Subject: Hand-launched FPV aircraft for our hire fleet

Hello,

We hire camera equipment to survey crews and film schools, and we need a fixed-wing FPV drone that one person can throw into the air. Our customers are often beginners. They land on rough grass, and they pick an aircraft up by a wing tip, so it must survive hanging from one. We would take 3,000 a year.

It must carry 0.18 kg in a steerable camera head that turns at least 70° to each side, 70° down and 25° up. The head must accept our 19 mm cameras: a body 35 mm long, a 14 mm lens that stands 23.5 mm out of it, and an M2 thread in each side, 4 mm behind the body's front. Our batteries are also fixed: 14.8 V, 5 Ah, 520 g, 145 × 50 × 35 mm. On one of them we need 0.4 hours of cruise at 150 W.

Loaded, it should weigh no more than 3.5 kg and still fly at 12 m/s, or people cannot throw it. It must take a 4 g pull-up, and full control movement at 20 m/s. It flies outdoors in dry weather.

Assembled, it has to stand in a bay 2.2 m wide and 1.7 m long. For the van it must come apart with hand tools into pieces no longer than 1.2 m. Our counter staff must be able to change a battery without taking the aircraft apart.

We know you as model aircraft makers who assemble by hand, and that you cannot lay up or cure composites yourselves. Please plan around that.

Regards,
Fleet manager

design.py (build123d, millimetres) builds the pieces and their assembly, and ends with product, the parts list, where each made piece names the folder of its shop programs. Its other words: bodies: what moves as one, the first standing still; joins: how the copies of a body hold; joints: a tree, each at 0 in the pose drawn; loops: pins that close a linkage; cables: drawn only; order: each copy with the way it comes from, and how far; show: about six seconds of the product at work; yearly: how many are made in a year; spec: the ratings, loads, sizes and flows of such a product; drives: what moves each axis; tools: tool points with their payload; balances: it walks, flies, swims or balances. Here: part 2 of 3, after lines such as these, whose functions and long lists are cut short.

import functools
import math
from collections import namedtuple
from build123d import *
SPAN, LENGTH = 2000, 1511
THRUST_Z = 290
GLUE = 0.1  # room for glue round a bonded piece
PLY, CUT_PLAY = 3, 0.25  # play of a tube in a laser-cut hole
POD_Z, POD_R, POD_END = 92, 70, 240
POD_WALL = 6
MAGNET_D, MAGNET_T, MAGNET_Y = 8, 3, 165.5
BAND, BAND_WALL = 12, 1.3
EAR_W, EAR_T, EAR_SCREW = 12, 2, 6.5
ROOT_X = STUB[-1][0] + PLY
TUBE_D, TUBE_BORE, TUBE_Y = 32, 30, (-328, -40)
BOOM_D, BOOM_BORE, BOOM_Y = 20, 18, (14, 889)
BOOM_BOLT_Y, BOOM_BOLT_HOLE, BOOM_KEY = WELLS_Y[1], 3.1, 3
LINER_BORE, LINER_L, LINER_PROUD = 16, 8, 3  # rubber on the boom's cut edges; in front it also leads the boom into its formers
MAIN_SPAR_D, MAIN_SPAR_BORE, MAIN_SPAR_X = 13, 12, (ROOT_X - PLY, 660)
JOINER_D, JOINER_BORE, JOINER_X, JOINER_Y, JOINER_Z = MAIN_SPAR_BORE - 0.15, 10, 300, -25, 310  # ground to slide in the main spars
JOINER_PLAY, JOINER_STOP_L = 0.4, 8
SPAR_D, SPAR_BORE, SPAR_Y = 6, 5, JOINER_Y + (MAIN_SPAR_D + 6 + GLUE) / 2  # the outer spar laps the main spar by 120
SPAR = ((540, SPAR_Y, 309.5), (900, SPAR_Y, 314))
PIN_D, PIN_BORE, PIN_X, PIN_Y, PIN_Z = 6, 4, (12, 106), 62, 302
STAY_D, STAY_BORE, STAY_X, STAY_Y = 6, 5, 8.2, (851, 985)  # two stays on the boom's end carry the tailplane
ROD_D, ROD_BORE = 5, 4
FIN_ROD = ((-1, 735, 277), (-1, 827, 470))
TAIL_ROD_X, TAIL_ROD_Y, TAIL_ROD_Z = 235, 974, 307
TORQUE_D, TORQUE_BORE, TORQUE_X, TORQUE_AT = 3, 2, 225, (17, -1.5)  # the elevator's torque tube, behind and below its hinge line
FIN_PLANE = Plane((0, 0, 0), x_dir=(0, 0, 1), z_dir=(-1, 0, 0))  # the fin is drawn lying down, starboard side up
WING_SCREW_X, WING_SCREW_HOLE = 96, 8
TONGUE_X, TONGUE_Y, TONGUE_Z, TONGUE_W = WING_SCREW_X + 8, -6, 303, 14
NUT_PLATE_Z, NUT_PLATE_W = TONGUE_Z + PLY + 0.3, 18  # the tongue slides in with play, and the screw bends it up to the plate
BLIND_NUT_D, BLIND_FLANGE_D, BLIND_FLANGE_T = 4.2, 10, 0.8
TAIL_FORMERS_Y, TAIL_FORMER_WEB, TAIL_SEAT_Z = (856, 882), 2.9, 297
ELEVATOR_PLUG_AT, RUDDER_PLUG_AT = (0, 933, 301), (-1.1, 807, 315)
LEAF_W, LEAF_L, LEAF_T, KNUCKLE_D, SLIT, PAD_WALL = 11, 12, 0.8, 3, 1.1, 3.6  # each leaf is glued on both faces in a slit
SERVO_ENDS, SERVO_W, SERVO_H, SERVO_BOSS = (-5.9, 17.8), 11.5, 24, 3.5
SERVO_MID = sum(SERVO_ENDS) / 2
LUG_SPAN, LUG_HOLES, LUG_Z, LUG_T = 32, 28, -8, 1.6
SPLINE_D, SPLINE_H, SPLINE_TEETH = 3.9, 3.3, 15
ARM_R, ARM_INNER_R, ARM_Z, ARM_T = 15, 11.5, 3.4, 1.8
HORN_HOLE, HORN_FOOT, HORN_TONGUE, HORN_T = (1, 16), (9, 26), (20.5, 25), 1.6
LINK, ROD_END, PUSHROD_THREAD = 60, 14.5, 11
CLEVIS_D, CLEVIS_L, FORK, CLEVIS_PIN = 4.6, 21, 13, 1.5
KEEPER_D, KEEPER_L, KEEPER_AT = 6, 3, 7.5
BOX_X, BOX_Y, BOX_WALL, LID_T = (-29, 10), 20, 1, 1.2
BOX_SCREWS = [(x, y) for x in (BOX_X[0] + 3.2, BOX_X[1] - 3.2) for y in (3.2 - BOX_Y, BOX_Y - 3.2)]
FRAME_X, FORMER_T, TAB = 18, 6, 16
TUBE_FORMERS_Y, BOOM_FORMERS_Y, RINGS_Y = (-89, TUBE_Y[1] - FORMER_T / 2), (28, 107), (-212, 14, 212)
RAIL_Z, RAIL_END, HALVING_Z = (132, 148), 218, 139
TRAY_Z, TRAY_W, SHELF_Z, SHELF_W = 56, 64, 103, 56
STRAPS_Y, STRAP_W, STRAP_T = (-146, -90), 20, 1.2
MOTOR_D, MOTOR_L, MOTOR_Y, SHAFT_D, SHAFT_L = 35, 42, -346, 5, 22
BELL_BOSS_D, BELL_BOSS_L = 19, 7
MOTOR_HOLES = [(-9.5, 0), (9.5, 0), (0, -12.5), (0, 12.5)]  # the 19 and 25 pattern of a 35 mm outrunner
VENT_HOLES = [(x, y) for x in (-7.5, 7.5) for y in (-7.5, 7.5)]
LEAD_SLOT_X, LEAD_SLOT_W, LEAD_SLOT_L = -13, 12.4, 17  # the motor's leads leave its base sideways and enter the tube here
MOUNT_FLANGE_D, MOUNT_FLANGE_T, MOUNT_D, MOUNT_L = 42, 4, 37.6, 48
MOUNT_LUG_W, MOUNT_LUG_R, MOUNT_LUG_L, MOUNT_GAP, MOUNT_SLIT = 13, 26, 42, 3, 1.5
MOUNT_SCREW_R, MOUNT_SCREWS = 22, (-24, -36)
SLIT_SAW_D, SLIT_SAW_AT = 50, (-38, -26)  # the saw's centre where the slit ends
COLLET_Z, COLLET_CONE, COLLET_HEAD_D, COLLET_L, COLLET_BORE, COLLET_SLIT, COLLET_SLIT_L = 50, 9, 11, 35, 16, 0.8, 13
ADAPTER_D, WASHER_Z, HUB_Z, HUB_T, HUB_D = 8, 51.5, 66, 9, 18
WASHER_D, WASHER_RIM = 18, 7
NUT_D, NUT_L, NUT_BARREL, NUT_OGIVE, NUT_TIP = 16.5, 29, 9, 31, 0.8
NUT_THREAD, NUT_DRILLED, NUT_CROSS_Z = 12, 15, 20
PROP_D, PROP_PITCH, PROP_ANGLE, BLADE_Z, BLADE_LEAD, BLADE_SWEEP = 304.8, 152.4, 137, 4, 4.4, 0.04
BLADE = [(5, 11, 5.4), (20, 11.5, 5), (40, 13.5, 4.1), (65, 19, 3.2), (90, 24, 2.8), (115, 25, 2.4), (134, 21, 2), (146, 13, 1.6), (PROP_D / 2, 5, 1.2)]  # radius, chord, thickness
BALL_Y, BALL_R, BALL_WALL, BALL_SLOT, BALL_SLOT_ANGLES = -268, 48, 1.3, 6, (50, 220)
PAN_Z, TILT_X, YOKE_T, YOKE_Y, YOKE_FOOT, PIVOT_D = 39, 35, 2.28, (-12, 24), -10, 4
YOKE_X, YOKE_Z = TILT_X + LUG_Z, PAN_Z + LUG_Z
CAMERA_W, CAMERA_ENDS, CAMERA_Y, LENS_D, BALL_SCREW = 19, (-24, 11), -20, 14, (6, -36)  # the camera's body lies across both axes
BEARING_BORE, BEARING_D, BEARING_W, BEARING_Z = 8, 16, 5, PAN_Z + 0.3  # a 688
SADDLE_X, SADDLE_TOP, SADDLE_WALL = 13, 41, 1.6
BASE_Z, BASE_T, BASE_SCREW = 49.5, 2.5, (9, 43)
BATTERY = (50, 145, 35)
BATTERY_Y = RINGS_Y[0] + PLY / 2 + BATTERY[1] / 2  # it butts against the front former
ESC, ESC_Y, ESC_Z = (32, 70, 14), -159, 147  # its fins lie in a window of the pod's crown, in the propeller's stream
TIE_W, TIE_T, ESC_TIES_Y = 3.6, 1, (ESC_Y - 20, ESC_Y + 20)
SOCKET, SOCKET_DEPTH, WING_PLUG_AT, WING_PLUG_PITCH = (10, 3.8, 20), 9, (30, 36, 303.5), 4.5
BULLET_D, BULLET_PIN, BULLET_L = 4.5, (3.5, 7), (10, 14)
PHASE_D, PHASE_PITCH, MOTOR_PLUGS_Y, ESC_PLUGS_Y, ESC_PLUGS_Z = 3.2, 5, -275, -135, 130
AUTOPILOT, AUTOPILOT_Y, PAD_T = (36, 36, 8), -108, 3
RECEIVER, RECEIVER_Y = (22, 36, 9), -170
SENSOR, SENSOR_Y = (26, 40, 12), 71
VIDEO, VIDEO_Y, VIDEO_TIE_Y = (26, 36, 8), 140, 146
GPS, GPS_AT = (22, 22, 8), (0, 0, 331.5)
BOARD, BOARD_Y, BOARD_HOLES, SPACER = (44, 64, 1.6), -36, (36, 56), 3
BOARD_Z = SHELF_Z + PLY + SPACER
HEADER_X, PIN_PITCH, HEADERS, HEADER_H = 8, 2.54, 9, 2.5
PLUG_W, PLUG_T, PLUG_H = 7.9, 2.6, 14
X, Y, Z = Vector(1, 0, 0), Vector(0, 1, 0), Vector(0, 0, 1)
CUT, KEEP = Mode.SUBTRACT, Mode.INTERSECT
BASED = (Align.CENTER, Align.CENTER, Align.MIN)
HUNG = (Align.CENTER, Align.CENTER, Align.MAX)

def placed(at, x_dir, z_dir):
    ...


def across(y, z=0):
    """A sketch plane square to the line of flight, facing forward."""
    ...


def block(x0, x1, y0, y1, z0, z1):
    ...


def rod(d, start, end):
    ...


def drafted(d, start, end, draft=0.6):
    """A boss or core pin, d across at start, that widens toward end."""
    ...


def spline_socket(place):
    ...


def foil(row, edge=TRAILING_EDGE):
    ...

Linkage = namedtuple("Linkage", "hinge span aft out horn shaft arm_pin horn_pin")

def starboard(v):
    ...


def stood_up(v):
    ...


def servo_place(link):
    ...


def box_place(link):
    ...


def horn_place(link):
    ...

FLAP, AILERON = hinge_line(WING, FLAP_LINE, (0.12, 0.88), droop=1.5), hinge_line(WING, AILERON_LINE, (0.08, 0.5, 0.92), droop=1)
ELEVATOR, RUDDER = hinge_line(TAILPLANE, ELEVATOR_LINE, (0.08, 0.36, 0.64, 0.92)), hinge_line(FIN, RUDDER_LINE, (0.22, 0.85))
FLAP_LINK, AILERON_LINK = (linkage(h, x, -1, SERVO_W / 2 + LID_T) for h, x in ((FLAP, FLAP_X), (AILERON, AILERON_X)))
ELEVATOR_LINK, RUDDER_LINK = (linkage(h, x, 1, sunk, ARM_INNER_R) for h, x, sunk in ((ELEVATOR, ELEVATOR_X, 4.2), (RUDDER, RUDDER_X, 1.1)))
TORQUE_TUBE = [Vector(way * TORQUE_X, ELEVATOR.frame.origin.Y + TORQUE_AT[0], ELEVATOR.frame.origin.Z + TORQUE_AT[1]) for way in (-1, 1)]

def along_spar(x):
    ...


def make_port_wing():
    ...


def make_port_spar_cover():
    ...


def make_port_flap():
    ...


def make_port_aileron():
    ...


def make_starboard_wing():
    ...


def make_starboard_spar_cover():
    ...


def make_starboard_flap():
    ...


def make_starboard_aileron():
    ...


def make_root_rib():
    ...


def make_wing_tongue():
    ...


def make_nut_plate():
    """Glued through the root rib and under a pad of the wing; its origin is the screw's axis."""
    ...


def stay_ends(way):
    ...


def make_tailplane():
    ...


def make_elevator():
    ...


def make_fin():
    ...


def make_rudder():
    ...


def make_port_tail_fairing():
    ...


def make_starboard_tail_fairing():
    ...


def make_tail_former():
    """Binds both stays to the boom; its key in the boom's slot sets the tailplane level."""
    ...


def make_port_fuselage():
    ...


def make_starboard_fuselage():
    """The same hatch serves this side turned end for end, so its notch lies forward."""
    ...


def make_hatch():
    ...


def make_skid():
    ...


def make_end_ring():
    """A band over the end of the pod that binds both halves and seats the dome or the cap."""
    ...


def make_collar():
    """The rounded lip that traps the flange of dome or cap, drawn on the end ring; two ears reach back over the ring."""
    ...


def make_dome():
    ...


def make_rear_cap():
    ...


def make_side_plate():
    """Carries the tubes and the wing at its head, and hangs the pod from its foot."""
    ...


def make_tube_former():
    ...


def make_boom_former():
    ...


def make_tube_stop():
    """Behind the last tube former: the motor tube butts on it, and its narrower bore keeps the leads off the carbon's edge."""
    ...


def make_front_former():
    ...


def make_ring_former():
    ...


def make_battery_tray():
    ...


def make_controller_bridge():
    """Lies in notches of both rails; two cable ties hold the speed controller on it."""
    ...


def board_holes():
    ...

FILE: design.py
def make_shelf():
    front, rear = -RAIL_END, RINGS_Y[1] + 6
    with BuildPart() as shelf:
        with BuildSketch():
            with Locations((0, (front + rear) / 2)):
                RectangleRounded(SHELF_W, rear - front, 4)
            with Locations(*((0, y) for y in RINGS_Y[:2])):
                Rectangle(TAB + 2 * GLUE, PLY + 2 * GLUE, mode=CUT)
            with Locations(*((x, BOARD_Y + y) for x, y in board_holes())):
                Circle(1.2, mode=CUT)
            with Locations((0, BOARD_Y)):
                RectangleRounded(32, 44, 8, mode=CUT)
            with Locations((0, -139), (0, -198)):
                SlotOverall(36, 14, mode=CUT)
        extrude(amount=PLY)
    return shelf.part


# ---------------------------------------------------------------- motor mount and propeller


def lead_slot():
    """The die's tongue that forms the slot for the motor's leads."""
    with BuildPart() as tongue:
        with BuildSketch():
            with Locations((LEAD_SLOT_X, 0)):
                Rectangle(10, LEAD_SLOT_W, align=(Align.MAX, Align.CENTER))
        extrude(amount=-LEAD_SLOT_L, taper=3)
    return tongue.part


def mount_casting():
    """The mount as it leaves the die, with stock in its bore; z = 0 is the face that the motor stands on."""
    flange, end = -MOUNT_FLANGE_T, -MOUNT_L
    bore = TUBE_D / 2 - 1.6
    with BuildPart() as mount:
        with BuildSketch(Plane.XZ):
            inside = [(5, 0), (5.1, flange), (bore, flange), (bore + 1.15, end)]
            Polygon(*inside, (MOUNT_D / 2 - 0.6, end), (MOUNT_D / 2 + 0.5, flange), (MOUNT_FLANGE_D / 2 - 0.05, flange), (MOUNT_FLANGE_D / 2, 0), align=None)
        revolve(axis=Axis.Z)
        with BuildSketch():
            with Locations((0, -MOUNT_LUG_R + 4.5)):
                RectangleRounded(MOUNT_LUG_W, 9, 1.5)
        extrude(amount=-MOUNT_LUG_L, taper=0.6)
        with BuildSketch(Plane.XY.offset(end)):  # the gap between the two ears
            with Locations((0, -MOUNT_FLANGE_D / 2 + 2.2)):
                Rectangle(MOUNT_GAP, 12, align=(Align.CENTER, Align.MAX))
        extrude(amount=MOUNT_L, taper=0.6, mode=CUT)
        for d, places in ((3.4, MOTOR_HOLES), (5.5, VENT_HOLES)):
            add([drafted(d, (x, y, 0), (x, y, flange), 1) for x, y in places], mode=CUT)
        add(lead_slot(), mode=CUT)
    return mount.part


def make_motor_mount():
    seat = MOTOR_Y - TUBE_Y[0]
    with BuildPart() as mount:
        add(mount_casting())
        with BuildSketch(Plane.XZ):
            r = TUBE_D / 2 + 0.025
            Polygon((0, -MOUNT_FLANGE_T), (r - 0.6, -MOUNT_FLANGE_T), (r - 0.6, seat), (r, seat), (r, 0.5 - MOUNT_L), (r + 0.5, -MOUNT_L), (0, -MOUNT_L), align=None)
        revolve(axis=Axis.Z, mode=CUT)
        with BuildSketch(Plane.YZ):
            with Locations((SLIT_SAW_AT[0], SLIT_SAW_AT[1] - 30)):
                SlotCenterToCenter(60, SLIT_SAW_D, rotation=90)
        extrude(amount=MOUNT_SLIT / 2, both=True, mode=CUT)
        for z in MOUNT_SCREWS:
            add([rod(3.4, (0, -MOUNT_SCREW_R, z), (10, -MOUNT_SCREW_R, z)), rod(3, (0, -MOUNT_SCREW_R, z), (-10, -MOUNT_SCREW_R, z))], mode=CUT)
    return mount.part


def drilled(d, depth):
    """The half section of a blind hole with its point, for a revolve."""
    return [(d / 2, 0), (d / 2, depth), (0, depth + 0.3 * d)]


def make_collet():
    """Slit jaws on an M8 stud; the drive washer's cone shuts them on the motor's 5 mm shaft."""
    r = ADAPTER_D / 2
    with BuildPart() as collet:
        with BuildSketch(Plane.XZ):
            Polygon(*drilled(SHAFT_D, COLLET_BORE)[::-1], (COLLET_HEAD_D / 2, 0), (r, COLLET_CONE), (r, COLLET_L - 1), (r - 1, COLLET_L), (0, COLLET_L), align=None)
        revolve(axis=Axis.Z)
        Box(2 * COLLET_HEAD_D, COLLET_SLIT, COLLET_SLIT_L, align=BASED, mode=CUT)
    return collet.part


def washer_bore():
    """Radius and height at both ends of the drive washer's cone."""
    slope = (COLLET_HEAD_D - ADAPTER_D) / 2 / COLLET_CONE
    mouth, neck = COLLET_HEAD_D / 2 - slope * (WASHER_Z - COLLET_Z), ADAPTER_D / 2 + 0.05
    return (mouth, 0), (neck, (mouth - neck) / slope)


def make_drive_washer():
    high, (mouth, neck) = HUB_Z - WASHER_Z, washer_bore()
    with BuildPart() as washer:
        with BuildSketch(Plane.XZ):
            Polygon(mouth, (WASHER_D / 2, 0), (WASHER_D / 2, WASHER_RIM), (NUT_D / 2, high), (neck[0], high), neck, align=None)
        revolve(axis=Axis.Z)
    return washer.part


def make_spinner_nut():
    r = NUT_D / 2
    with BuildPart() as nut:
        with BuildSketch(Plane.XZ):
            with BuildLine():
                core = drilled(ADAPTER_D - 1.2, NUT_DRILLED)
                Polyline((NUT_TIP, NUT_L), (0, NUT_L), *core[:0:-1], (core[0][0], NUT_THREAD), (ADAPTER_D / 2, NUT_THREAD), (ADAPTER_D / 2, 0), (r, 0), (r, NUT_BARREL))
                RadiusArc((r, NUT_BARREL), (NUT_TIP, NUT_L), -NUT_OGIVE)
            make_face()
        revolve(axis=Axis.Z)
        add(rod(3, (0, -r, NUT_CROSS_Z), (0, r, NUT_CROSS_Z)), mode=CUT)  # for a tommy bar
    return nut.part


def blade_slope(r):
    return min(PROP_PITCH / (2 * math.pi * r), 0.6)


def make_propeller():
    """Two right-handed blades of 6 inch pitch, with a straight leading edge that keeps their mass on the line of the root."""
    rows = []
    for r, chord, thick in BLADE:
        slope, lead = blade_slope(r), BLADE_LEAD + BLADE_SWEEP * r
        trail = lead - chord / math.hypot(1, slope)
        rows.append((r, lead, trail, BLADE_Z + lead * slope, BLADE_Z + trail * slope, thick, thick / 6))
    with BuildPart() as blade:
        loft([foil(row, edge=0.9) for row in rows])
    with BuildPart() as propeller:
        Cylinder(HUB_D / 2, HUB_T, align=BASED, rotation=(0, 0, 90))
        with PolarLocations(0, 2):
            add(blade.part)
        Cylinder(ADAPTER_D / 2 + 0.06, HUB_T, align=BASED, mode=CUT)
    return propeller.part


def make_motor_stator():
    with BuildPart() as stator:
        Cylinder(MOTOR_D / 2, 7, align=BASED)
        Cylinder(7, 34, align=BASED)
        with BuildSketch(Plane.XY.offset(10)):
            Circle(14)
            with PolarLocations(12, 12):
                Rectangle(7, 1.6, mode=CUT)
        extrude(amount=22)
        Cylinder(SHAFT_D / 2 + 0.02, MOTOR_L, align=BASED, mode=CUT)
        with Locations(*MOTOR_HOLES):
            Cylinder(1.5, 6, align=BASED, mode=CUT)
        with Locations(*VENT_HOLES):
            Cylinder(2.5, 7, align=BASED, mode=CUT)
        add(block(-MOTOR_D, LEAD_SLOT_X, -LEAD_SLOT_W / 2, LEAD_SLOT_W / 2, 0, 7), mode=CUT)  # the leads leave by this notch
    return stator.part


def make_motor_rotor():
    r = MOTOR_D / 2
    with BuildPart() as rotor:
        with BuildSketch(Plane.XZ):
            inside = [(0, 1), (SHAFT_D / 2, 1), (SHAFT_D / 2, 34.1), (6, 34.1), (6, 38), (r - 1.3, 37), (r - 1.3, 7.4)]
            Polygon(*inside, (r, 7.4), (r, MOTOR_L - 3), (r - 3, MOTOR_L), (0, MOTOR_L), align=None)
        revolve(axis=Axis.Z)
        with BuildSketch(Plane.XY.offset(MOTOR_L)):
            Circle(BELL_BOSS_D / 2)
        extrude(amount=BELL_BOSS_L, taper=10)
        add(rod(SHAFT_D, Z * MOTOR_L, Z * (MOTOR_L + SHAFT_L)))
        with BuildSketch(Plane.XY.offset(10)):  # 14 magnets
            with PolarLocations(15.4, 14):
                Rectangle(2, 5.4)
        extrude(amount=22)
        with Locations((0, 0, MOTOR_L)), PolarLocations(12, 6):
            Cylinder(2, 7, align=HUNG, mode=CUT)
    return rotor.part


# ---------------------------------------------------------------- servos and linkages


def lug_holes():
    return [SERVO_MID + way * LUG_HOLES / 2 for way in (-1, 1)]


def make_servo_case():
    with BuildPart() as case:
        add(block(*SERVO_ENDS, -SERVO_W / 2, SERVO_W / 2, -SERVO_H, -SERVO_BOSS))
        with BuildSketch():
            Circle(SERVO_W / 2 - 0.1)
            with Locations((6, 0)):
                Circle(3)
        extrude(amount=-SERVO_BOSS)
        with BuildSketch(Plane.XY.offset(LUG_Z)):
            with Locations((SERVO_MID, 0)):
                RectangleRounded(LUG_SPAN, SERVO_W, 1.5)
            with Locations(*((x, 0) for x in lug_holes())):
                Circle(1.1, mode=CUT)
        extrude(amount=LUG_T)
        Cylinder(SPLINE_D / 2 + 0.02, 5, align=HUNG, mode=CUT)
    return case.part


def make_servo_output():
    with BuildPart() as output:
        Cylinder(SPLINE_D / 2, 5, align=HUNG)
        add(spline_socket(Location()))
        with Locations((0, 0, SPLINE_H)):
            Cylinder(1, 5.5, align=HUNG, mode=CUT)
    return output.part


def make_servo_arm():
    with BuildPart() as arm:
        with BuildSketch(Plane.XY.offset(ARM_Z - ARM_T / 2)):
            Polygon((0, -2.9), (ARM_R, -2.1), (ARM_R, 2.1), (0, 2.9), align=None)
            with Locations((ARM_R, 0)):
                Circle(2.1)
            with Locations((ARM_R, 0), (ARM_INNER_R, 0)):
                Circle(CLEVIS_PIN / 2 + 0.04, mode=CUT)
        extrude(amount=ARM_T)
        add(rod(6.4, Z * 0.3, Z * (ARM_Z + ARM_T / 2)))
        add([spline_socket(Location()), rod(2.2, Z * 0, Z * 6)], mode=CUT)
    return arm.part


def make_horn():
    """z = 0 lies on the surface; a tongue goes into the foam, and the eye leans forward to the hinge line."""
    (x0, x1), (t0, t1), (eye_x, eye_z) = HORN_FOOT, HORN_TONGUE, HORN_HOLE
    with BuildPart() as horn:
        with BuildSketch(Plane.XZ):
            Polygon((t0, -2.5), (t1, -2.5), (t1, 1), (eye_x + 1.3, eye_z + 2), (eye_x - 1.7, eye_z - 1.7), (x0 + 1, 1), (t0, 1), align=None)
            with Locations(HORN_HOLE):
                Circle(2.5)
                Circle(CLEVIS_PIN / 2 + 0.05, mode=CUT)
        extrude(amount=HORN_T / 2, both=True)
        add(block(x0, x1, -6, 6, 0, 1.4))
    return horn.part


def make_clevis():
    """A snap clevis: a thumbnail springs one cheek off the pin, and it is turned on the rod to trim."""
    r, gap = CLEVIS_D / 2, ARM_T / 2 + 0.15
    with BuildPart() as clevis:
        add(rod(CLEVIS_D, -X * r, X * CLEVIS_L))
        add([block(-CLEVIS_D, FORK, -gap, gap, -r, r), rod(2, X * FORK, X * CLEVIS_L)], mode=CUT)
        add(rod(CLEVIS_PIN, -Y * r, Y * r))
    return clevis.part


def make_pushrod():
    with BuildPart() as pushrod:
        Cylinder(1, LINK - 2 * ROD_END, align=BASED)
    return pushrod.part


def lead_notch():
    """Wide and deep enough for the servo's plug to pass under the spar cover."""
    return block(BOX_X[0] - 20, BOX_X[0] + BOX_WALL + 0.5, -13, 13, -4, 10)


def make_servo_box():
    """A tub in the wing's underside; ribs hold a servo by its ends and lugs, and the lid holds it down. z points out of the wing."""
    top, floor, length = SERVO_W / 2, -SERVO_W / 2, BOX_X[1] - BOX_X[0]
    with BuildPart() as box:
        with BuildSketch(Plane.XY.offset(top)):
            with Locations((sum(BOX_X) / 2, 0)):
                RectangleRounded(length, 2 * BOX_Y, 2.5)
        extrude(amount=-SERVO_W - BOX_WALL, taper=0.6)
        with BuildSketch(Plane.XY.offset(top)):
            with Locations((sum(BOX_X) / 2, 0)):
                RectangleRounded(length - 2 * BOX_WALL, 2 * (BOX_Y - BOX_WALL), 1.5)
        extrude(amount=-SERVO_W, taper=0.6, mode=CUT)
        for x, y in BOX_SCREWS:
            add(drafted(4.8, (x, y, top), (x, y, floor)))
            add(drafted(1.7, (x, y, top - 7.5), (x, y, top)), mode=CUT)
        stop, lug = (SERVO_ENDS[1] - SERVO_ENDS[0]) / 2 + GLUE, LUG_Z - ARM_Z
        for x0, x1 in ((lug - 12, lug - GLUE), (lug + LUG_T + GLUE, lug + 5)):
            add([block(x0, x1, *sorted((way * stop, way * (stop + 1))), floor, floor + 3) for way in (-1, 1)])
        add(lead_notch(), mode=CUT)
    return box.part


def make_servo_lid():
    with BuildPart() as lid:
        with BuildSketch():
            with Locations((sum(BOX_X) / 2, 0)):
                RectangleRounded(BOX_X[1] - BOX_X[0], 2 * BOX_Y, 2.5)
            with Locations(*BOX_SCREWS):
                Circle(1.2, mode=CUT)
            with Locations((0, SERVO_MID)):
                SlotOverall(24, 4, rotation=90, mode=CUT)
        extrude(amount=LID_T / 2, both=True)
    return lid.part


def glue_holes(way):
    """Glue passes through these, and keys the leaf in its slit."""
    return [rod(1.8, (way * x, y, -1), (way * x, y, 1)) for x in (5.5, 9.5) for y in (-2.7, 2.7)]


def make_fixed_leaf():
    """Half of a pinned nylon hinge: the pin lies along y, the leaf ahead of it."""
    w, r = LEAF_W / 2, KNUCKLE_D / 2
    with BuildPart() as leaf:
        add([block(-LEAF_L, 0, -w, w, -LEAF_T / 2, LEAF_T / 2), rod(KNUCKLE_D, -Y * w, Y * w)])
        add(block(-r - 0.2, r, -w / 2 - 0.1, w / 2 + 0.1, -r, r), mode=CUT)
        add(rod(1, -Y * w, Y * w))
        add(glue_holes(-1), mode=CUT)
    return leaf.part


def make_moving_leaf():
    w, r = LEAF_W / 2, KNUCKLE_D / 2
    with BuildPart() as leaf:
        add([block(r + 0.2, LEAF_L, -w, w, -LEAF_T / 2, LEAF_T / 2), block(0, r + 1, -w / 2, w / 2, -LEAF_T / 2, LEAF_T / 2), rod(KNUCKLE_D, -Y * w / 2, Y * w / 2)])
        add([rod(1.06, -Y * w, Y * w), *glue_holes(1)], mode=CUT)
    return leaf.part


# ---------------------------------------------------------------- camera gimbal, drawn about the middle of the ball

PAN_PLACE, TILT_PLACE = placed(Z * PAN_Z, Y, Z), placed(X * TILT_X, Y, X)


def base_blank():
    """An arm over the ball, with a post that stands in the pan bearing and takes the pan servo's spline."""
    back, top = RINGS_Y[0] - PLY / 2 - BALL_Y, BASE_Z + BASE_T
    with BuildPart() as base:
        with BuildSketch(Plane.XY.offset(BASE_Z)):
            Polygon((-9, 0), (9, 0), (14, back), (-14, back), align=None)
            Circle(9)
        extrude(amount=BASE_T)
        with BuildSketch(Plane.XY.offset(top)):
            with Locations((-4.6, back / 2 - 3), (4.6, back / 2 - 3)):
                Rectangle(1.6, back + 4)
        extrude(amount=2.5)
        with BuildSketch(Plane.XY.offset(BASE_Z)):
            with Locations((0, back - 1.5)):
                Rectangle(28, 3)
        extrude(amount=BASE_SCREW[1] - 4.5 - BASE_Z, taper=0.55)
        add([rod(BEARING_BORE + 0.02, Z * BEARING_Z, Z * BASE_Z), drafted(BEARING_BORE + 1.6, Z * (BEARING_Z + BEARING_W), Z * BASE_Z)])
        chamfer(base.faces().sort_by(Axis.Z).filter_by(lambda face: abs(face.center().Z - BEARING_Z) < 0.01)[0].edges(), 0.4)
        add([spline_socket(PAN_PLACE), rod(2.3, Z * PAN_Z, Z * top), drafted(4.5, Z * (PAN_Z + SPLINE_H + 2), Z * (top + 3))], mode=CUT)
    return base.part


def make_gimbal_base():
    with BuildPart() as base:
        add(base_blank())
        add([rod(3.3, (way * BASE_SCREW[0], 30, BASE_SCREW[1]), (way * BASE_SCREW[0], 70, BASE_SCREW[1])) for way in (-1, 1)], mode=CUT)
    return base.part


def make_pan_saddle():
    """Straddles the pan servo on the yoke and holds the bearing, which keeps bending off the servo's shaft."""
    seat, r = BEARING_Z + BEARING_W, BEARING_D / 2 + SADDLE_WALL
    with BuildPart() as saddle:
        with BuildSketch(Plane.XZ):
            Polygon((0, BEARING_Z), (r, BEARING_Z), (r - 0.1, seat), (r - 0.9, seat + 0.9), (0, seat + 0.9), align=None)
        revolve(axis=Axis.Z)
        with BuildSketch(Plane.XY.offset(BEARING_Z)):
            Polygon((0, r - 1), (-SADDLE_X, 2.8), (-SADDLE_X, -2.8), (0, 1 - r), (SADDLE_X, -2.8), (SADDLE_X, 2.8), align=None)
            with GridLocations(2 * SADDLE_X, 0, 2, 1):
                Circle(2.8)
        extrude(amount=SADDLE_TOP - BEARING_Z)
        add([drafted(5.2, (way * SADDLE_X, 0, YOKE_Z), (way * SADDLE_X, 0, BEARING_Z)) for way in (-1, 1)])
        add([drafted(2.3, (way * SADDLE_X, 0, SADDLE_TOP), (way * SADDLE_X, 0, YOKE_Z)) for way in (-1, 1)], mode=CUT)
        add([rod(BEARING_D - 0.08, Z * BEARING_Z, Z * seat), rod(BEARING_D - 2, Z * seat, Z * BALL_R)], mode=CUT)
        add(Solid.make_cone(BEARING_D / 2 + 0.3, BEARING_D / 2 - 0.1, 0.4, Plane.XY.offset(BEARING_Z)), mode=CUT)
    return saddle.part


def yoke_blank():
    """A channel that the pan servo turns inside the ball: one leg bears the tilt servo, the other the pivot."""
    with BuildPart() as yoke:
        with BuildSketch(across(YOKE_Y[1])):
            RectangleRounded(2 * YOKE_X, 2 * YOKE_Z, 2 * YOKE_T)
            RectangleRounded(2 * (YOKE_X - YOKE_T), 2 * (YOKE_Z - YOKE_T), YOKE_T, mode=CUT)
        extrude(amount=YOKE_Y[1] - YOKE_Y[0])
        add(block(-50, 50, -50, 50, -50, YOKE_FOOT), mode=CUT)
        with BuildSketch(Plane.YZ):
            Polygon((YOKE_Y[1], YOKE_Z - 12), (7, YOKE_FOOT), (YOKE_Y[1], YOKE_FOOT), align=None)
        extrude(amount=-YOKE_X, mode=CUT)
        with BuildSketch(Plane.YZ):  # the ball's camera bosses swing past this corner
            Polygon((YOKE_Y[0], YOKE_FOOT), (YOKE_Y[0] + 3, YOKE_FOOT), (YOKE_Y[0], YOKE_FOOT + 3), align=None)
        extrude(amount=YOKE_X, both=True, mode=CUT)
        for place in (PAN_PLACE, TILT_PLACE):
            add(place * block(SERVO_ENDS[0] - 0.15, SERVO_ENDS[1] + 0.15, -SERVO_W / 2 - 0.15, SERVO_W / 2 + 0.15, LUG_Z - YOKE_T - 0.5, LUG_Z + 1), mode=CUT)
        add(rod(PIVOT_D + 0.2, X * 0, -X * 30), mode=CUT)
    return yoke.part


def lug_places():
    """Where the servos' lugs lie on the yoke."""
    return [place * Pos(x, 0, LUG_Z) for place in (PAN_PLACE, TILT_PLACE) for x in lug_holes()]


def yoke_threads():
    return [*lug_places(), *(Pos(way * SADDLE_X, 0, YOKE_Z) for way in (-1, 1))]


def make_yoke():
    with BuildPart() as yoke:
        add(yoke_blank())
        add([place * rod(2, Z, -Z * (YOKE_T + 0.5)) for place in yoke_threads()], mode=CUT)
    return yoke.part


def ball_openings():
    """The slot that the post stands in, and the window of the lens."""
    ends = [(-100 * math.cos(math.radians(a)), 100 * math.sin(math.radians(a))) for a in (BALL_SLOT_ANGLES[0], sum(BALL_SLOT_ANGLES) / 2, BALL_SLOT_ANGLES[1])]
    with BuildPart() as openings:
        with BuildSketch(Plane.YZ):
            Polygon((0, 0), *ends[::-1], align=None)
        extrude(amount=BALL_SLOT)
        add(rod(LENS_D + 0.6, -Y * (BALL_R - 8), -Y * (BALL_R + 2)))
    return openings.part


def ball_bosses(driven):
    """y and z of each boss, the x of its face and of its floor, and its hole."""
    axle = (0, 0, TILT_X + 0.3, TILT_X + SPLINE_H + 2, 2.3) if driven else (0, 0, YOKE_X + 0.3, YOKE_X + 2, 0)
    return [axle, (CAMERA_Y, 0, CAMERA_W / 2, CAMERA_W / 2 + 1.8, 2.3), (*BALL_SCREW, 0, 1.8 if driven else 4.4, 2.4 if driven else 1.8)]


def ball_wells(driven):
    return [drafted(4.5, (floor, y, z), (BALL_R + 2, y, z)) for y, z, _, floor, _ in ball_bosses(driven)]


def ball_half(driven):
    with BuildPart() as bosses:
        add([drafted(7.2, (face, y, z), (BALL_R, y, z)) for y, z, face, _, _ in ball_bosses(driven)])
        Sphere(BALL_R - BALL_WALL / 2, rotation=(0, 0, 180), mode=KEEP)
    with BuildPart() as half:
        Sphere(BALL_R, rotation=(0, 0, 180))
        Sphere(BALL_R - BALL_WALL, rotation=(0, 0, 180), mode=CUT)
        split(bisect_by=Plane.YZ)
        add(ball_openings(), mode=CUT)
        add(bosses.part)
        add(ball_wells(driven), mode=CUT)
        add([rod(d, (face, y, z), (floor, y, z)) for y, z, face, floor, d in ball_bosses(driven) if d], mode=CUT)
        if driven:
            add(spline_socket(TILT_PLACE), mode=CUT)
        else:
            add(drafted(PIVOT_D - 0.08, X * (YOKE_X - 3), X * (YOKE_X + 1)))
    return half.part


def make_port_ball_half():
    return ball_half(driven=True)


def make_starboard_ball_half():
    return mirror(ball_half(driven=False), about=Plane.YZ)

def make_camera():
    """A 19 mm FPV camera, with an M2 thread in each side."""
    with BuildPart() as camera:
        with Locations((0, sum(CAMERA_ENDS) / 2, 0)):
            Box(CAMERA_W, CAMERA_ENDS[1] - CAMERA_ENDS[0], CAMERA_W)
        add(rod(LENS_D, Y * CAMERA_Y, -Y * (BALL_R - 0.5)))
        add(rod(LENS_D - 4, -Y * (BALL_R - 1.5), -Y * BALL_R), mode=CUT)
        add([rod(2, (way * CAMERA_W / 2, CAMERA_Y, 0), (way * (CAMERA_W / 2 - 4.5), CAMERA_Y, 0)) for way in (-1, 1)], mode=CUT)
    return camera.part


# ---------------------------------------------------------------- electrics


def unit(size, corner=1.5):
    """A bought unit's case, standing on z = 0."""
    with BuildPart() as case:
        with BuildSketch():
            RectangleRounded(size[0], size[1], corner)
        extrude(amount=size[2])
    return case.part


def make_battery():
    with BuildPart() as pack:
        with BuildSketch(across(BATTERY[1] / 2, BATTERY[2] / 2)):
            RectangleRounded(BATTERY[0], BATTERY[2], 3)
        extrude(amount=BATTERY[1])
    return pack.part


def band(wide, high, width, thick):
    """A strap or cable tie round a unit and the plywood under it; z = 0 is the plywood's underside."""
    with BuildPart() as loop:
        with BuildSketch(across(width / 2, (high + PLY) / 2)):
            RectangleRounded(wide + 2 * thick, high + PLY + 2 * thick, thick + 0.2)
            Rectangle(wide, high + PLY, mode=CUT)
        extrude(amount=width)
    return loop.part


def make_speed_controller():
    with BuildPart() as controller:
        add(unit(ESC))
        with Locations((0, 0, ESC[2])), GridLocations(4, 0, 7, 1):
            Box(2, ESC[1], 4, align=HUNG, mode=CUT)
    return controller.part


def make_autopilot():
    """36 mm square, with the 30.5 mm pattern of holes."""
    with BuildPart() as autopilot:
        add(unit(AUTOPILOT, 3))
        with GridLocations(30.5, 30.5, 2, 2):
            Cylinder(1.6, AUTOPILOT[2], align=BASED, mode=CUT)
    return autopilot.part


def power_plug_places():
    """The pack's plug goes into the power module from ahead, and the speed controller's from above."""
    return [Pos(0, -SENSOR[1] / 2, SENSOR[2] / 2), placed((0, SENSOR[1] / 4, SENSOR[2]), X, Y)]


def make_current_sensor():
    """The power module, with an XT60 socket for each plug."""
    with BuildPart() as sensor:
        add(unit(SENSOR))
        add([place * block(-6.5, 6.5, 0, 7, -3, 3) for place in power_plug_places()], mode=CUT)
    return sensor.part


def make_power_plug():
    with BuildPart() as plug:
        add([block(-6.52, 6.52, 0, 7, -3, 3), block(-7.8, 7.8, -9, 0, -4.1, 4.1)])
    return plug.part


def make_video_transmitter():
    """With a fan on its heat sink."""
    with BuildPart() as transmitter:
        add(unit(VIDEO))
        with BuildSketch(Plane.XY.offset(VIDEO[2])):
            with Locations((0, -7)):
                RectangleRounded(20, 20, 2)
                Circle(9, mode=CUT)
                Circle(4.5)
        extrude(amount=6)
        add([rod(3, (0, 13, VIDEO[2]), (0, 13, 45)), rod(9, (0, 13, 45), (0, 13, 62))])
    return transmitter.part


def header_places():
    return [(HEADER_X, (k - (HEADERS - 1) / 2) * 2 * PIN_PITCH) for k in range(HEADERS)]


def make_servo_board():
    with BuildPart() as board:
        with BuildSketch():
            RectangleRounded(BOARD[0], BOARD[1], 3)
            with Locations(*board_holes()):
                Circle(1.1, mode=CUT)
            with Locations(*header_places()), GridLocations(PIN_PITCH, 0, 3, 1):
                Circle(0.5, mode=CUT)
        extrude(amount=BOARD[2])
    return board.part


def make_servo_header():
    with BuildPart() as header:
        Box(3 * PIN_PITCH, PIN_PITCH, HEADER_H, align=BASED)
        with Locations((0, 0, -3)), GridLocations(PIN_PITCH, 0, 3, 1):
            Cylinder(0.45, 11.5, align=BASED)
    return header.part


def make_servo_plug():
    with BuildPart() as plug:
        Box(PLUG_W, PLUG_T, PLUG_H, align=BASED)
        with GridLocations(PIN_PITCH, 0, 3, 1):
            Cylinder(0.44, 7, align=BASED, mode=CUT)
    return plug.part


def make_lead_socket():
    """The shroud on an extension lead; z = 0 is the floor that a servo's plug stops on."""
    with BuildPart() as socket:
        with Locations((0, 0, SOCKET_DEPTH)):
            Box(*SOCKET, align=HUNG)
            Box(PLUG_W - 0.02, PLUG_T, SOCKET_DEPTH, align=HUNG, mode=CUT)
    return socket.part


def make_phase_plug():
    with BuildPart() as plug:
        Cylinder(BULLET_D / 2, BULLET_L[0], align=BASED)
        Cylinder(BULLET_PIN[0] / 2, BULLET_PIN[1], align=HUNG)
    return plug.part


def make_phase_socket():
    with BuildPart() as socket:
        Cylinder(BULLET_D / 2, BULLET_L[1], align=HUNG)
        Cylinder(BULLET_PIN[0] / 2 - 0.01, BULLET_PIN[1] + 1, align=HUNG, mode=CUT)
    return socket.part


# ---------------------------------------------------------------- stock parts


def tube(d, bore, length, lead=0):
    """Cut to length; one that is pushed into a hole has a chamfer on both ends."""
    with BuildPart() as stock:
        with BuildSketch():
            Circle(d / 2)
        extrude(amount=length)
        if lead:
            chamfer(stock.edges().filter_by(GeomType.CIRCLE), lead)
        if bore:
            Cylinder(bore / 2, length, align=BASED, mode=CUT)
    return stock.part


def make_boom():
    """Bought cut to length and drilled in one jig: its bolt's hole sets the angle of the fin rod's holes and of the tail formers' slot."""
    key = BOOM_KEY / 2 + GLUE
    with BuildPart() as boom:
        add(rod(BOOM_D, (0, BOOM_Y[0], THRUST_Z), (0, BOOM_Y[1], THRUST_Z)))
        add(rod(BOOM_BORE, (0, BOOM_Y[0], THRUST_Z), (0, BOOM_Y[1], THRUST_Z)), mode=CUT)
        add([rod(ROD_D + GLUE, *FIN_ROD), rod(BOOM_BOLT_HOLE, (-BOOM_D, BOOM_BOLT_Y, THRUST_Z), (BOOM_D, BOOM_BOLT_Y, THRUST_Z))], mode=CUT)
        add(block(-key, key, TAIL_FORMERS_Y[0] - PLY / 2, BOOM_Y[1], 0, THRUST_Z), mode=CUT)
    return boom.part


def make_blind_nut():
    """z = 0 is the face of the flange that bears on the plywood; its prongs are left out"""
    with BuildPart() as fastener:
        Cylinder(BLIND_FLANGE_D / 2, BLIND_FLANGE_T, align=BASED)
        Cylinder(BLIND_NUT_D / 2, PLY - 0.2, align=HUNG)
        Cylinder(1.5, 2 * PLY, mode=CUT)
    return fastener.part


def screw(d, length, head_d, head_h, socket=0, point=False):
    """A cap screw with a hexagon socket, or a pan head with a cross recess."""
    tip = [(0.2, -length), (d / 2, 0.8 * d - length)] if point else [(0.38 * d, -length), (d / 2, 0.12 * d - length)]
    crown = (head_d / 2, head_h * 0.9) if socket else (head_d / 2, head_h * 0.5)
    with BuildPart() as fastener:
        with BuildSketch(Plane.XZ):
            Polygon((0, -length), *tip, (d / 2, 0), (head_d / 2, 0), crown, (head_d * (0.45 if socket else 0.32), head_h), (0, head_h), align=None)
        revolve(axis=Axis.Z)
        with BuildSketch(Plane.XY.offset(head_h)):
            if socket:
                RegularPolygon(socket / 2, 6, major_radius=False)
            else:
                Rectangle(d, d / 4)
                Rectangle(d / 4, d)
        extrude(amount=-0.55 * head_h, mode=CUT)
    return fastener.part


def nut(d, flats, height, collar=0):
    with BuildPart() as fastener:
        with BuildSketch():
            RegularPolygon(flats / 2, 6, major_radius=False)
            Circle(d / 2, mode=CUT)
        extrude(amount=height)
        if collar:  # holds the nylon insert
            with BuildSketch(Plane.XY.offset(height)):
                Circle(flats / 2 - 0.15)
                Circle(d / 2, mode=CUT)
            extrude(amount=collar)
    return fastener.part


# ---------------------------------------------------------------- where the pieces sit


def carried(link, move):
    return Linkage(*(move(v) for v in link))


def lying_along(start, end):
    return Location(Plane(start, z_dir=Vector(end) - Vector(start)))


def clevis_places(link):
    way = (link.horn_pin - link.arm_pin).normalized()
    return [placed(link.arm_pin, way, way.cross(link.span)), placed(link.horn_pin, -way, way.cross(link.span))]


def lid_place(link):
    return placed(link.shaft - link.aft * SERVO_MID + link.out * (SERVO_W + LID_T) / 2, link.span, link.span.cross(link.aft))


def pushrod_place(link):
    return lying_along(link.arm_pin + (link.horn_pin - link.arm_pin) * (ROD_END / LINK), link.horn_pin)


def wing_plug_place(k):
    """Where the lead of wing servo k parts, stowed in the side of the centre body."""
    x, y, z = WING_PLUG_AT
    return placed((x if k % 2 else -x, y, z + WING_PLUG_PITCH * (k > 2)), X, -Y)


def leaf_places(hinge, move):
    return [placed(move(leaf.origin), move(leaf.x_dir), move(leaf.z_dir)) for leaf in hinge.leaves]


# name, piece, the piece that carries it, places of its hinge leaves, linkage, range in degrees (positive: trailing edge down or to port)
Surface = namedtuple("Surface", "name piece carrier leaves link swing")
SURFACES = [
    Surface(name, name.capitalize() + "-1", carrier, leaf_places(hinge, move), carried(link, move), swing)
    for name, carrier, hinge, link, move, swing in (
        ("port flap", "Port wing-1", FLAP, FLAP_LINK, Vector, [0, 30]),
        ("starboard flap", "Starboard wing-1", FLAP, FLAP_LINK, starboard, [0, 30]),
        ("port aileron", "Port wing-1", AILERON, AILERON_LINK, Vector, [-20, 20]),
        ("starboard aileron", "Starboard wing-1", AILERON, AILERON_LINK, starboard, [-20, 20]),
        ("elevator", "Tailplane-1", ELEVATOR, ELEVATOR_LINK, Vector, [-20, 20]),
        ("rudder", "Fin-1", RUDDER, RUDDER_LINK, stood_up, [-25, 25]),
    )
]
LINKS = [surface.link for surface in SURFACES]
BALL = Pos(0, BALL_Y, POD_Z)
MOTOR = across(MOTOR_Y, THRUST_Z).location
POD_ENDS = [across(-POD_END, POD_Z).location, placed((0, POD_END, POD_Z), X, Y)]
ON_BOARD = Pos(0, BOARD_Y, BOARD_Z)
SERVOS = [*(servo_place(link) for link in LINKS), BALL * PAN_PLACE, BALL * TILT_PLACE]
ARMS = [placed(link.shaft - link.span * ARM_Z, link.out, link.span) for link in LINKS]
LEAD_JOINTS = [*(wing_plug_place(k) for k in range(1, 5)), placed(ELEVATOR_PLUG_AT, X, Y), placed(RUDDER_PLUG_AT, Z, -Y)]
PHASES = (1, 0, -1)
MOTOR_JOINTS = [placed((-PHASE_PITCH, MOTOR_PLUGS_Y, THRUST_Z + k * PHASE_PITCH), X, -Y) for k in PHASES]
ESC_JOINTS = [placed((k * PHASE_PITCH, ESC_PLUGS_Y, ESC_PLUGS_Z), X, Y) for k in PHASES]
WING_LOCKS = [Rot(0, 0, turn) * Pos(WING_SCREW_X, way * TONGUE_Y, 0) for turn, way in ((0, 1), (180, -1))]
BOOM_BOLT = placed((0, BOOM_BOLT_Y, THRUST_Z), Y, X)
TRAY_TOP, SHELF_TOP = TRAY_Z + PLY, SHELF_Z + PLY
POWER_PLUGS = [Pos(0, SENSOR_Y, TRAY_TOP) * place for place in power_plug_places()]
BASE_FACE = RINGS_Y[0] - PLY / 2 - 3

if __name__ == "__main__":
    side_plate, tube_former_, boom_former, ring_former = make_side_plate(), make_tube_former(), make_boom_former(), make_ring_former()
    hatch, end_ring, collar, root_rib, nut_plate, tail_former = make_hatch(), make_end_ring(), make_collar(), make_root_rib(), make_nut_plate(), make_tail_former()
    servo_case, servo_output, servo_arm, servo_box, servo_lid = make_servo_case(), make_servo_output(), make_servo_arm(), make_servo_box(), make_servo_lid()
    horn, clevis, pushrod, fixed_leaf, moving_leaf = make_horn(), make_clevis(), make_pushrod(), make_fixed_leaf(), make_moving_leaf()
    servo_header, servo_plug, lead_socket, power_plug = make_servo_header(), make_servo_plug(), make_lead_socket(), make_power_plug()
    phase_plug, phase_socket, blind_nut = make_phase_plug(), make_phase_socket(), make_blind_nut()
    strap, controller_tie = band(BATTERY[0], BATTERY[2], STRAP_W, STRAP_T), band(ESC[0], ESC[2], TIE_W, TIE_T)
    boom_liner, keeper = tube(BOOM_BORE, LINER_BORE, LINER_L), tube(KEEPER_D, CLEVIS_D - GLUE, KEEPER_L)
    main_spar, joiner_stop = tube(MAIN_SPAR_D, MAIN_SPAR_BORE, MAIN_SPAR_X[1] - MAIN_SPAR_X[0]), tube(JOINER_D, JOINER_BORE, JOINER_STOP_L)
    spar, rear_pin = tube(SPAR_D, SPAR_BORE, math.dist(*SPAR)), tube(PIN_D, PIN_BORE, PIN_X[1] - PIN_X[0], lead=0.8)
    stay, magnet, spacer, washer = tube(STAY_D, STAY_BORE, STAY_Y[1] - STAY_Y[0]), tube(MAGNET_D, 0, MAGNET_T), tube(4, 2.2, SPACER), tube(7, 3.2, 0.5)
    m2_screw, lug_screw, saddle_screw, board_screw = screw(2, 5, 4, 1.6), screw(2, 4, 4, 1.6), screw(2, 12, 4, 1.6), screw(2, 10, 3.8, 2, socket=1.5)
    m2_nut, m3_nut = nut(2, 4, 1.6), nut(3, 5.5, 2.4, collar=1.6)
    short_cap_screw, cap_screw, tapping_screw = screw(3, 8, 5.5, 3, socket=2.5), screw(3, 12, 5.5, 3, socket=2.5), screw(2.2, 6.5, 4.2, 1.8, point=True)
    sideways = lambda x: Plane.YZ.offset(x).location

    assembly = Compound(children=[
        *[sideways(x) * side_plate for x in (FRAME_X, -FRAME_X - PLY)],  # Side plate
        *[across(y, THRUST_Z).location * tube_former_ for y in TUBE_FORMERS_Y],  # Tube former
        *[across(y, THRUST_Z).location * boom_former for y in BOOM_FORMERS_Y],  # Boom former
        across(RINGS_Y[0], POD_Z).location * make_front_former(),  # Front former-1
        *[across(y, POD_Z).location * ring_former for y in RINGS_Y[1:]],  # Ring former
        across(TUBE_Y[1] + PLY, THRUST_Z).location * make_tube_stop(),  # Tube stop-1
        Pos(0, TONGUE_Y, TONGUE_Z) * make_wing_tongue(),  # Wing tongue-1
        Pos(0, ESC_Y, ESC_Z - PLY) * make_controller_bridge(),  # Controller bridge-1
        Pos(0, 0, TRAY_Z) * make_battery_tray(),  # Battery tray-1
        Pos(0, 0, SHELF_Z) * make_shelf(),  # Shelf-1
        across(TUBE_Y[1], THRUST_Z).location * tube(TUBE_D, TUBE_BORE, TUBE_Y[1] - TUBE_Y[0]),  # Motor tube-1
        make_boom(),  # Tail boom-1
        BOOM_BOLT * Pos(0, 0, FRAME_X + PLY + 0.5) * screw(3, 50, 5.5, 3, socket=2.5),  # Boom bolt-1
        *[BOOM_BOLT * Pos(0, 0, z) * washer for z in (FRAME_X + PLY, -FRAME_X - PLY - 0.5)],  # Boom washer
        BOOM_BOLT * placed(-Z * (FRAME_X + PLY + 0.5), X, -Z) * m3_nut,  # Boom nut-1
        *[across(y, THRUST_Z).location * boom_liner for y in (BOOM_Y[0] + LINER_L - LINER_PROUD, BOOM_Y[1] + LINER_PROUD)],  # Boom liner
        *[place * phase_plug for place in (*MOTOR_JOINTS, *ESC_JOINTS)],  # Phase plug
        *[place * phase_socket for place in (*MOTOR_JOINTS, *ESC_JOINTS)],  # Phase socket
        *[place * servo_plug for place in LEAD_JOINTS[:4]],  # Wing lead plug
        *[place * servo_plug for place in LEAD_JOINTS[4:]],  # Tail lead plug
        *[place * lead_socket for place in LEAD_JOINTS],  # Lead socket
        make_port_fuselage(),  # Port fuselage-1
        make_starboard_fuselage(),  # Starboard fuselage-1
        *[Rot(0, 0, turn) * hatch for turn in (0, 180)],  # Hatch
        *[Rot(0, 0, turn) * sideways(POD_R - POD_WALL + x) * Pos(y, POD_Z) * magnet for x in (-MAGNET_T, 0) for turn in (0, 180) for y in (-MAGNET_Y, MAGNET_Y)],  # Magnet
        make_skid(),  # Skid-1
        *[end * end_ring for end in POD_ENDS],  # End ring
        *[end * collar for end in POD_ENDS],  # Collar
        *[end * placed((way * (POD_R - 0.35), 0, BAND + BAND_WALL - EAR_SCREW), Z, X * way) * tapping_screw for end in POD_ENDS for way in (1, -1)],  # Collar screw
        POD_ENDS[0] * Pos(0, 0, BAND + BAND_WALL) * make_dome(),  # Dome-1
        POD_ENDS[1] * Pos(0, 0, BAND + BAND_WALL) * make_rear_cap(),  # Rear cap-1
        sideways(-JOINER_X) * Pos(JOINER_Y, JOINER_Z) * tube(JOINER_D, JOINER_BORE, 2 * JOINER_X, lead=0.5),  # Wing joiner-1
        make_port_wing(),  # Port wing-1
        make_starboard_wing(),  # Starboard wing-1
        make_port_spar_cover(),  # Port spar cover-1
        make_starboard_spar_cover(),  # Starboard spar cover-1
        make_port_flap(),  # Port flap-1
        make_starboard_flap(),  # Starboard flap-1
        make_port_aileron(),  # Port aileron-1
        make_starboard_aileron(),  # Starboard aileron-1
        *[sideways(x) * root_rib for x in (ROOT_X - PLY, -ROOT_X)],  # Root rib
        *[lying_along(*(along_spar(way * x) for x in MAIN_SPAR_X)) * main_spar for way in (1, -1)],  # Main spar
        *[lying_along(along_spar(way * (JOINER_X + JOINER_PLAY)), along_spar(way * SPAN)) * joiner_stop for way in (1, -1)],  # Joiner stop
        *[lying_along(*(move(Vector(p)) for p in SPAR)) * spar for move in (Vector, starboard)],  # Outer spar
        *[sideways(x) * Pos(PIN_Y, PIN_Z) * rear_pin for x in (PIN_X[0], -PIN_X[1])],  # Rear pin
        *[place * Pos(0, 0, NUT_PLATE_Z) * nut_plate for place in WING_LOCKS],  # Nut plate
        *[place * Pos(0, 0, NUT_PLATE_Z + PLY) * blind_nut for place in WING_LOCKS],  # Blind nut
        *[place * placed(Z * TONGUE_Z, X, -Z) * short_cap_screw for place in WING_LOCKS],  # Wing screw
        *[across(y + PLY / 2, THRUST_Z).location * tail_former for y in TAIL_FORMERS_Y],  # Tail former
        *[lying_along(*stay_ends(way)) * stay for way in (1, -1)],  # Tail stay
        make_port_tail_fairing(),  # Port tail fairing-1
        make_starboard_tail_fairing(),  # Starboard tail fairing-1
        make_tailplane(),  # Tailplane-1
        sideways(-TAIL_ROD_X) * Pos(TAIL_ROD_Y, TAIL_ROD_Z) * tube(ROD_D, ROD_BORE, 2 * TAIL_ROD_X),  # Tailplane rod-1
        make_elevator(),  # Elevator-1
        lying_along(*TORQUE_TUBE) * tube(TORQUE_D, TORQUE_BORE, 2 * TORQUE_X),  # Elevator tube-1
        FIN_PLANE.location * make_fin(),  # Fin-1
        lying_along(*FIN_ROD) * tube(ROD_D, ROD_BORE, math.dist(*FIN_ROD)),  # Fin rod-1
        FIN_PLANE.location * make_rudder(),  # Rudder-1
        *[place * fixed_leaf for surface in SURFACES for place in surface.leaves],  # Fixed leaf
        *[place * moving_leaf for surface in SURFACES for place in surface.leaves],  # Moving leaf
        *[place * servo_case for place in SERVOS],  # Servo case
        *[place * servo_output for place in (*ARMS, *SERVOS[len(ARMS) :])],  # Servo output
        *[place * servo_arm for place in ARMS],  # Servo arm
        *[place * Pos(0, 0, z) * m2_screw for place, z in zip(SERVOS, [ARM_Z + ARM_T / 2] * 6 + [SPLINE_H + 2] * 2)],  # Servo screw
        *[box_place(link) * servo_box for link in LINKS[:4]],  # Servo box
        *[lid_place(link) * servo_lid for link in LINKS[:4]],  # Servo lid
        *[box_place(link) * Pos(x, y, SERVO_W / 2 + LID_T) * tapping_screw for link in LINKS[:4] for x, y in BOX_SCREWS],  # Lid screw
        *[horn_place(link) * horn for link in LINKS],  # Horn
        *[pushrod_place(link) * pushrod for link in LINKS],  # Pushrod
        *[place * placed(X * CLEVIS_L, Y, X) * m2_nut for link in LINKS for place in clevis_places(link)],  # Rod nut
        *[place * clevis for link in LINKS for place in clevis_places(link)],  # Clevis
        *[place * placed(X * KEEPER_AT, Y, X) * keeper for link in LINKS for place in clevis_places(link)],  # Clevis keeper
        MOTOR * make_motor_mount(),  # Motor mount-1
        *[MOTOR * placed((MOUNT_LUG_W / 2 + z * math.tan(math.radians(0.6)) + 0.03, -MOUNT_SCREW_R, z), Z, X) * cap_screw for z in MOUNT_SCREWS],  # Mount screw
        MOTOR * make_motor_stator(),  # Motor stator-1
        MOTOR * make_motor_rotor(),  # Motor rotor-1
        *[MOTOR * placed((x, y, -MOUNT_FLANGE_T), X, -Z) * short_cap_screw for x, y in MOTOR_HOLES],  # Motor screw with thread lock
        MOTOR * Pos(0, 0, COLLET_Z) * make_collet(),  # Collet-1
        MOTOR * Pos(0, 0, WASHER_Z) * make_drive_washer(),  # Drive washer-1
        MOTOR * Pos(0, 0, HUB_Z) * Rot(0, 0, PROP_ANGLE) * make_propeller(),  # Propeller-1
        MOTOR * Pos(0, 0, HUB_Z + HUB_T) * make_spinner_nut(),  # Spinner nut-1
        BALL * make_gimbal_base(),  # Gimbal base-1
        *[across(BASE_FACE + 0.05, POD_Z + BASE_SCREW[1]).location * Pos(way * BASE_SCREW[0], 0) * cap_screw for way in (-1, 1)],  # Base screw
        *[placed((way * BASE_SCREW[0], RINGS_Y[0] + PLY / 2, POD_Z + BASE_SCREW[1]), X, Y) * m3_nut for way in (-1, 1)],  # Base nut
        BALL * make_yoke(),  # Camera yoke-1
        *[BALL * place * Pos(0, 0, LUG_T) * lug_screw for place in lug_places()],  # Lug screw
        BALL * make_pan_saddle(),  # Pan saddle-1
        *[BALL * Pos(way * SADDLE_X, 0, SADDLE_TOP) * saddle_screw for way in (-1, 1)],  # Saddle screw
        BALL * Pos(0, 0, BEARING_Z) * tube(10.6, BEARING_BORE, BEARING_W),  # Pan bearing inner ring-1
        BALL * Pos(0, 0, BEARING_Z) * tube(BEARING_D, 11, BEARING_W),  # Pan bearing outer ring-1
        BALL * make_port_ball_half(),  # Port ball half-1
        BALL * make_starboard_ball_half(),  # Starboard ball half-1
        BALL * placed((1.8, *BALL_SCREW), Y, X) * tapping_screw,  # Ball screw-1
        BALL * make_camera(),  # Camera-1
        *[BALL * placed((way * (CAMERA_W / 2 + 1.8), CAMERA_Y, 0), Y, X * way) * m2_screw for way in (1, -1)],  # Camera screw
        Pos(0, BATTERY_Y, TRAY_TOP) * make_battery(),  # Battery-1
        *[Pos(0, y, TRAY_Z) * strap for y in STRAPS_Y],  # Battery strap
        POWER_PLUGS[0] * power_plug,  # Battery plug-1
        POWER_PLUGS[1] * power_plug,  # Controller plug-1
        Pos(0, SENSOR_Y, TRAY_TOP) * make_current_sensor(),  # Current sensor-1
        Pos(0, ESC_Y, ESC_Z) * make_speed_controller(),  # Speed controller-1
        *[Pos(0, y, ESC_Z - PLY) * controller_tie for y in ESC_TIES_Y],  # Controller tie
        Pos(0, AUTOPILOT_Y, SHELF_TOP) * unit((30, 30, PAD_T)),  # Autopilot pad-1
        Pos(0, AUTOPILOT_Y, SHELF_TOP + PAD_T) * make_autopilot(),  # Autopilot-1
        Pos(0, RECEIVER_Y, SHELF_TOP) * unit(RECEIVER),  # Radio receiver-1
        Pos(0, VIDEO_Y, TRAY_TOP) * make_video_transmitter(),  # Video transmitter-1
        Pos(0, VIDEO_TIE_Y, TRAY_Z) * band(VIDEO[0], VIDEO[2], TIE_W, TIE_T),  # Transmitter tie-1
        Pos(GPS_AT) * unit(GPS),  # Satellite receiver-1
        ON_BOARD * make_servo_board(),  # Servo board-1
        *[ON_BOARD * Pos(x, y, -SPACER) * spacer for x, y in board_holes()],  # Board spacer
        *[ON_BOARD * placed((x, y, -SPACER - PLY), X, -Z) * board_screw for x, y in board_holes()],  # Board screw
        *[ON_BOARD * Pos(x, y, BOARD[2]) * m2_nut for x, y in board_holes()],  # Board nut
        *[ON_BOARD * Pos(x, y, BOARD[2]) * servo_header for x, y in header_places()],  # Servo header
        *[ON_BOARD * Pos(x, y, BOARD[2] + HEADER_H) * servo_plug for x, y in header_places()],  # Servo plug
    ])


# ---------------------------------------------------------------- the product

CHARCOAL, BLACK, SERVO_LEAD = "#3c3c3e plastic", "#141414 plastic", "#d06a1c plastic"
FORE, AFT, UP, DOWN, PORT, STARBOARD = -Y, Y, Z, -Z, X, -X


def copies(name, first, last=None):
    return [f"{name}-{k}" for k in range(first, (last or first) + 1)]


def made(names, material, finish):
    return {name: {"folder": name.lower().replace(" ", "_"), "material": material, "finish": finish} for name in names.split(", ")}


def bought(name, grams, finish=BLACK, **more):
    return {"bought": name, "grams": grams, "finish": finish, **more}


def carbon(d, bore, length, kind="carbon tube"):
    return bought(f"{kind} {d:g} x {bore} x {length:.0f}", round(0.00155 * math.pi / 4 * (d * d - bore * bore) * length, 1), material="carbon fibre")


def tapped(d, pitch, start, end, male=False):
    return {"male": male, "d": d, "pitch": pitch, "from": start, "to": end}


SERVO = "12 g digital metal-gear servo with potentiometer, 0.16 N m at 4.8 V to 0.2 N m at 6 V"
SERVO_RATED, SERVO_STALL, SERVO_SPEED = 0.08, 0.18, 500  # at 5.5 V
OUTRUNNER = "3542 brushless outrunner motor 950 rpm/V, 14.8 V 45 A, sensorless"
pieces = {
    **made("Port fuselage, Starboard fuselage, Hatch, Port wing, Starboard wing, Port spar cover, Starboard spar cover", "foam", CHARCOAL),
    **made("Port flap, Starboard flap, Port aileron, Starboard aileron, Tailplane, Elevator, Fin, Rudder, Port tail fairing, Starboard tail fairing", "foam", CHARCOAL),
    **made("Side plate, Tube former, Tube stop, Boom former, Battery tray, Shelf, Controller bridge, Tail former, Wing tongue, Nut plate, Ring former", "plywood", "plywood"),
    **made("Front former, Root rib", "plywood", "#3c3c3e paint"),
    **made("End ring, Collar, Rear cap, Skid", "ABS", CHARCOAL),
    **made("Servo box, Servo lid, Port ball half, Starboard ball half", "ABS", BLACK),
    **made("Gimbal base, Pan saddle", "PA6-GF30", BLACK),
    **made("Dome", "PETG", "clear"),
    **made("Motor mount", "aluminium A380", "black paint"),
    **made("Camera yoke", "aluminium 5052-H32", "aluminium"),
    **made("Pushrod", "stainless steel 304", "stainless steel"),
    **made("Servo board", "FR4", "green"),
    "Motor tube": carbon(TUBE_D, TUBE_BORE, TUBE_Y[1] - TUBE_Y[0]),
    "Tail boom": carbon(BOOM_D, BOOM_BORE, BOOM_Y[1] - BOOM_Y[0], "roll-wrapped carbon tube with 45 degree plies,"),  # a third of its fibres cross, against the fin's twist
    "Wing joiner": carbon(JOINER_D, JOINER_BORE, 2 * JOINER_X, "ground carbon tube"),
    "Joiner stop": carbon(JOINER_D, JOINER_BORE, JOINER_STOP_L, "ground carbon tube"),
    "Main spar": carbon(MAIN_SPAR_D, MAIN_SPAR_BORE, MAIN_SPAR_X[1] - MAIN_SPAR_X[0], "roll-wrapped carbon tube with 45 degree plies,"),  # laid up as the boom is, against the wing's twist
    "Outer spar": carbon(SPAR_D, SPAR_BORE, math.dist(*SPAR)),
    "Rear pin": carbon(PIN_D, PIN_BORE, PIN_X[1] - PIN_X[0]),
    "Tailplane rod": carbon(ROD_D, ROD_BORE, 2 * TAIL_ROD_X),
    "Fin rod": carbon(ROD_D, ROD_BORE, math.dist(*FIN_ROD)),
    "Tail stay": carbon(STAY_D, STAY_BORE, STAY_Y[1] - STAY_Y[0]),
    "Elevator tube": carbon(TORQUE_D, TORQUE_BORE, 2 * TORQUE_X, "braided carbon tube"),
    "Propeller": bought("12 x 6 glass-nylon propeller for 15,000 rpm, balanced, bore 8", 22, material="PA6-GF30"),
    "Collet": bought("collet of a 5 mm propeller adapter, M8", 4, "aluminium", material="aluminium 6061-T6"),
    "Drive washer": bought("drive washer of a 5 mm propeller adapter", 7, "aluminium", material="aluminium 6061-T6"),
    "Spinner nut": bought("spinner nut of a 5 mm propeller adapter, M8", 9, "aluminium", material="aluminium 6061-T6"),
    "Motor stator": bought(OUTRUNNER, 80, "#c8323a anodised aluminium", threads=[tapped(3, 0.5, [x, y, 0], [x, y, 6]) for x, y in MOTOR_HOLES]),
    "Motor rotor": bought(OUTRUNNER, 55, "#c8323a anodised aluminium"),
    "Servo case": bought(SERVO, 11.2),
    "Servo output": bought(SERVO, 0.6, "brass", threads=[tapped(2, 0.4, [0, 0, SPLINE_H], [0, 0, SPLINE_H - 5.5])]),
    "Servo arm": bought("nylon servo arm, 15-tooth spline", 0.25),
    "Horn": bought("nylon control horn, 16 high", 0.7, material="PA6"),
    "Clevis": bought("nylon snap clevis M2, a clip with its own pin", 0.3, material="PA6", flexible=True),
    "Clevis keeper": bought("silicone clevis keeper 6 x 3", 0.04, "black rubber", material="silicone"),
    "Fixed leaf": bought("pinned nylon hinge 11 x 24", 0.2, CHARCOAL),
    "Moving leaf": bought("pinned nylon hinge 11 x 24", 0.15, CHARCOAL),
    "Camera": bought("19 mm FPV camera with long lens, 5 V 0.6 W", 20, threads=[tapped(2, 0.4, [way * CAMERA_W / 2, CAMERA_Y, 0], [way * (CAMERA_W / 2 - 4.5), CAMERA_Y, 0]) for way in (-1, 1)]),
    "Battery": bought("4S LiPo battery pack 14.8 V 5 Ah 74 Wh, 30 C", 520, "#24489c plastic"),
    "Battery strap": bought("hook-and-loop strap 20 x 250", 2, "black fabric", material="fabric"),
    **{name: bought("XT60 plug 60 A", 4, "#e8b818 plastic") for name in ("Battery plug", "Controller plug")},
    "Current sensor": bought("power module 90 A with two XT60 sockets, current sensor, 5 V 3 A regulator and 5.5 V 6 A servo regulator", 22),
    **{name: bought("servo plug, 3 poles, 2.54 mm", 0.4) for name in ("Servo plug", "Wing lead plug", "Tail lead plug")},
    "Lead socket": bought("keyed socket of a servo extension lead, 3 poles", 0.6),
    "Phase plug": bought("3.5 mm bullet plug 60 A, sleeved", 0.7),
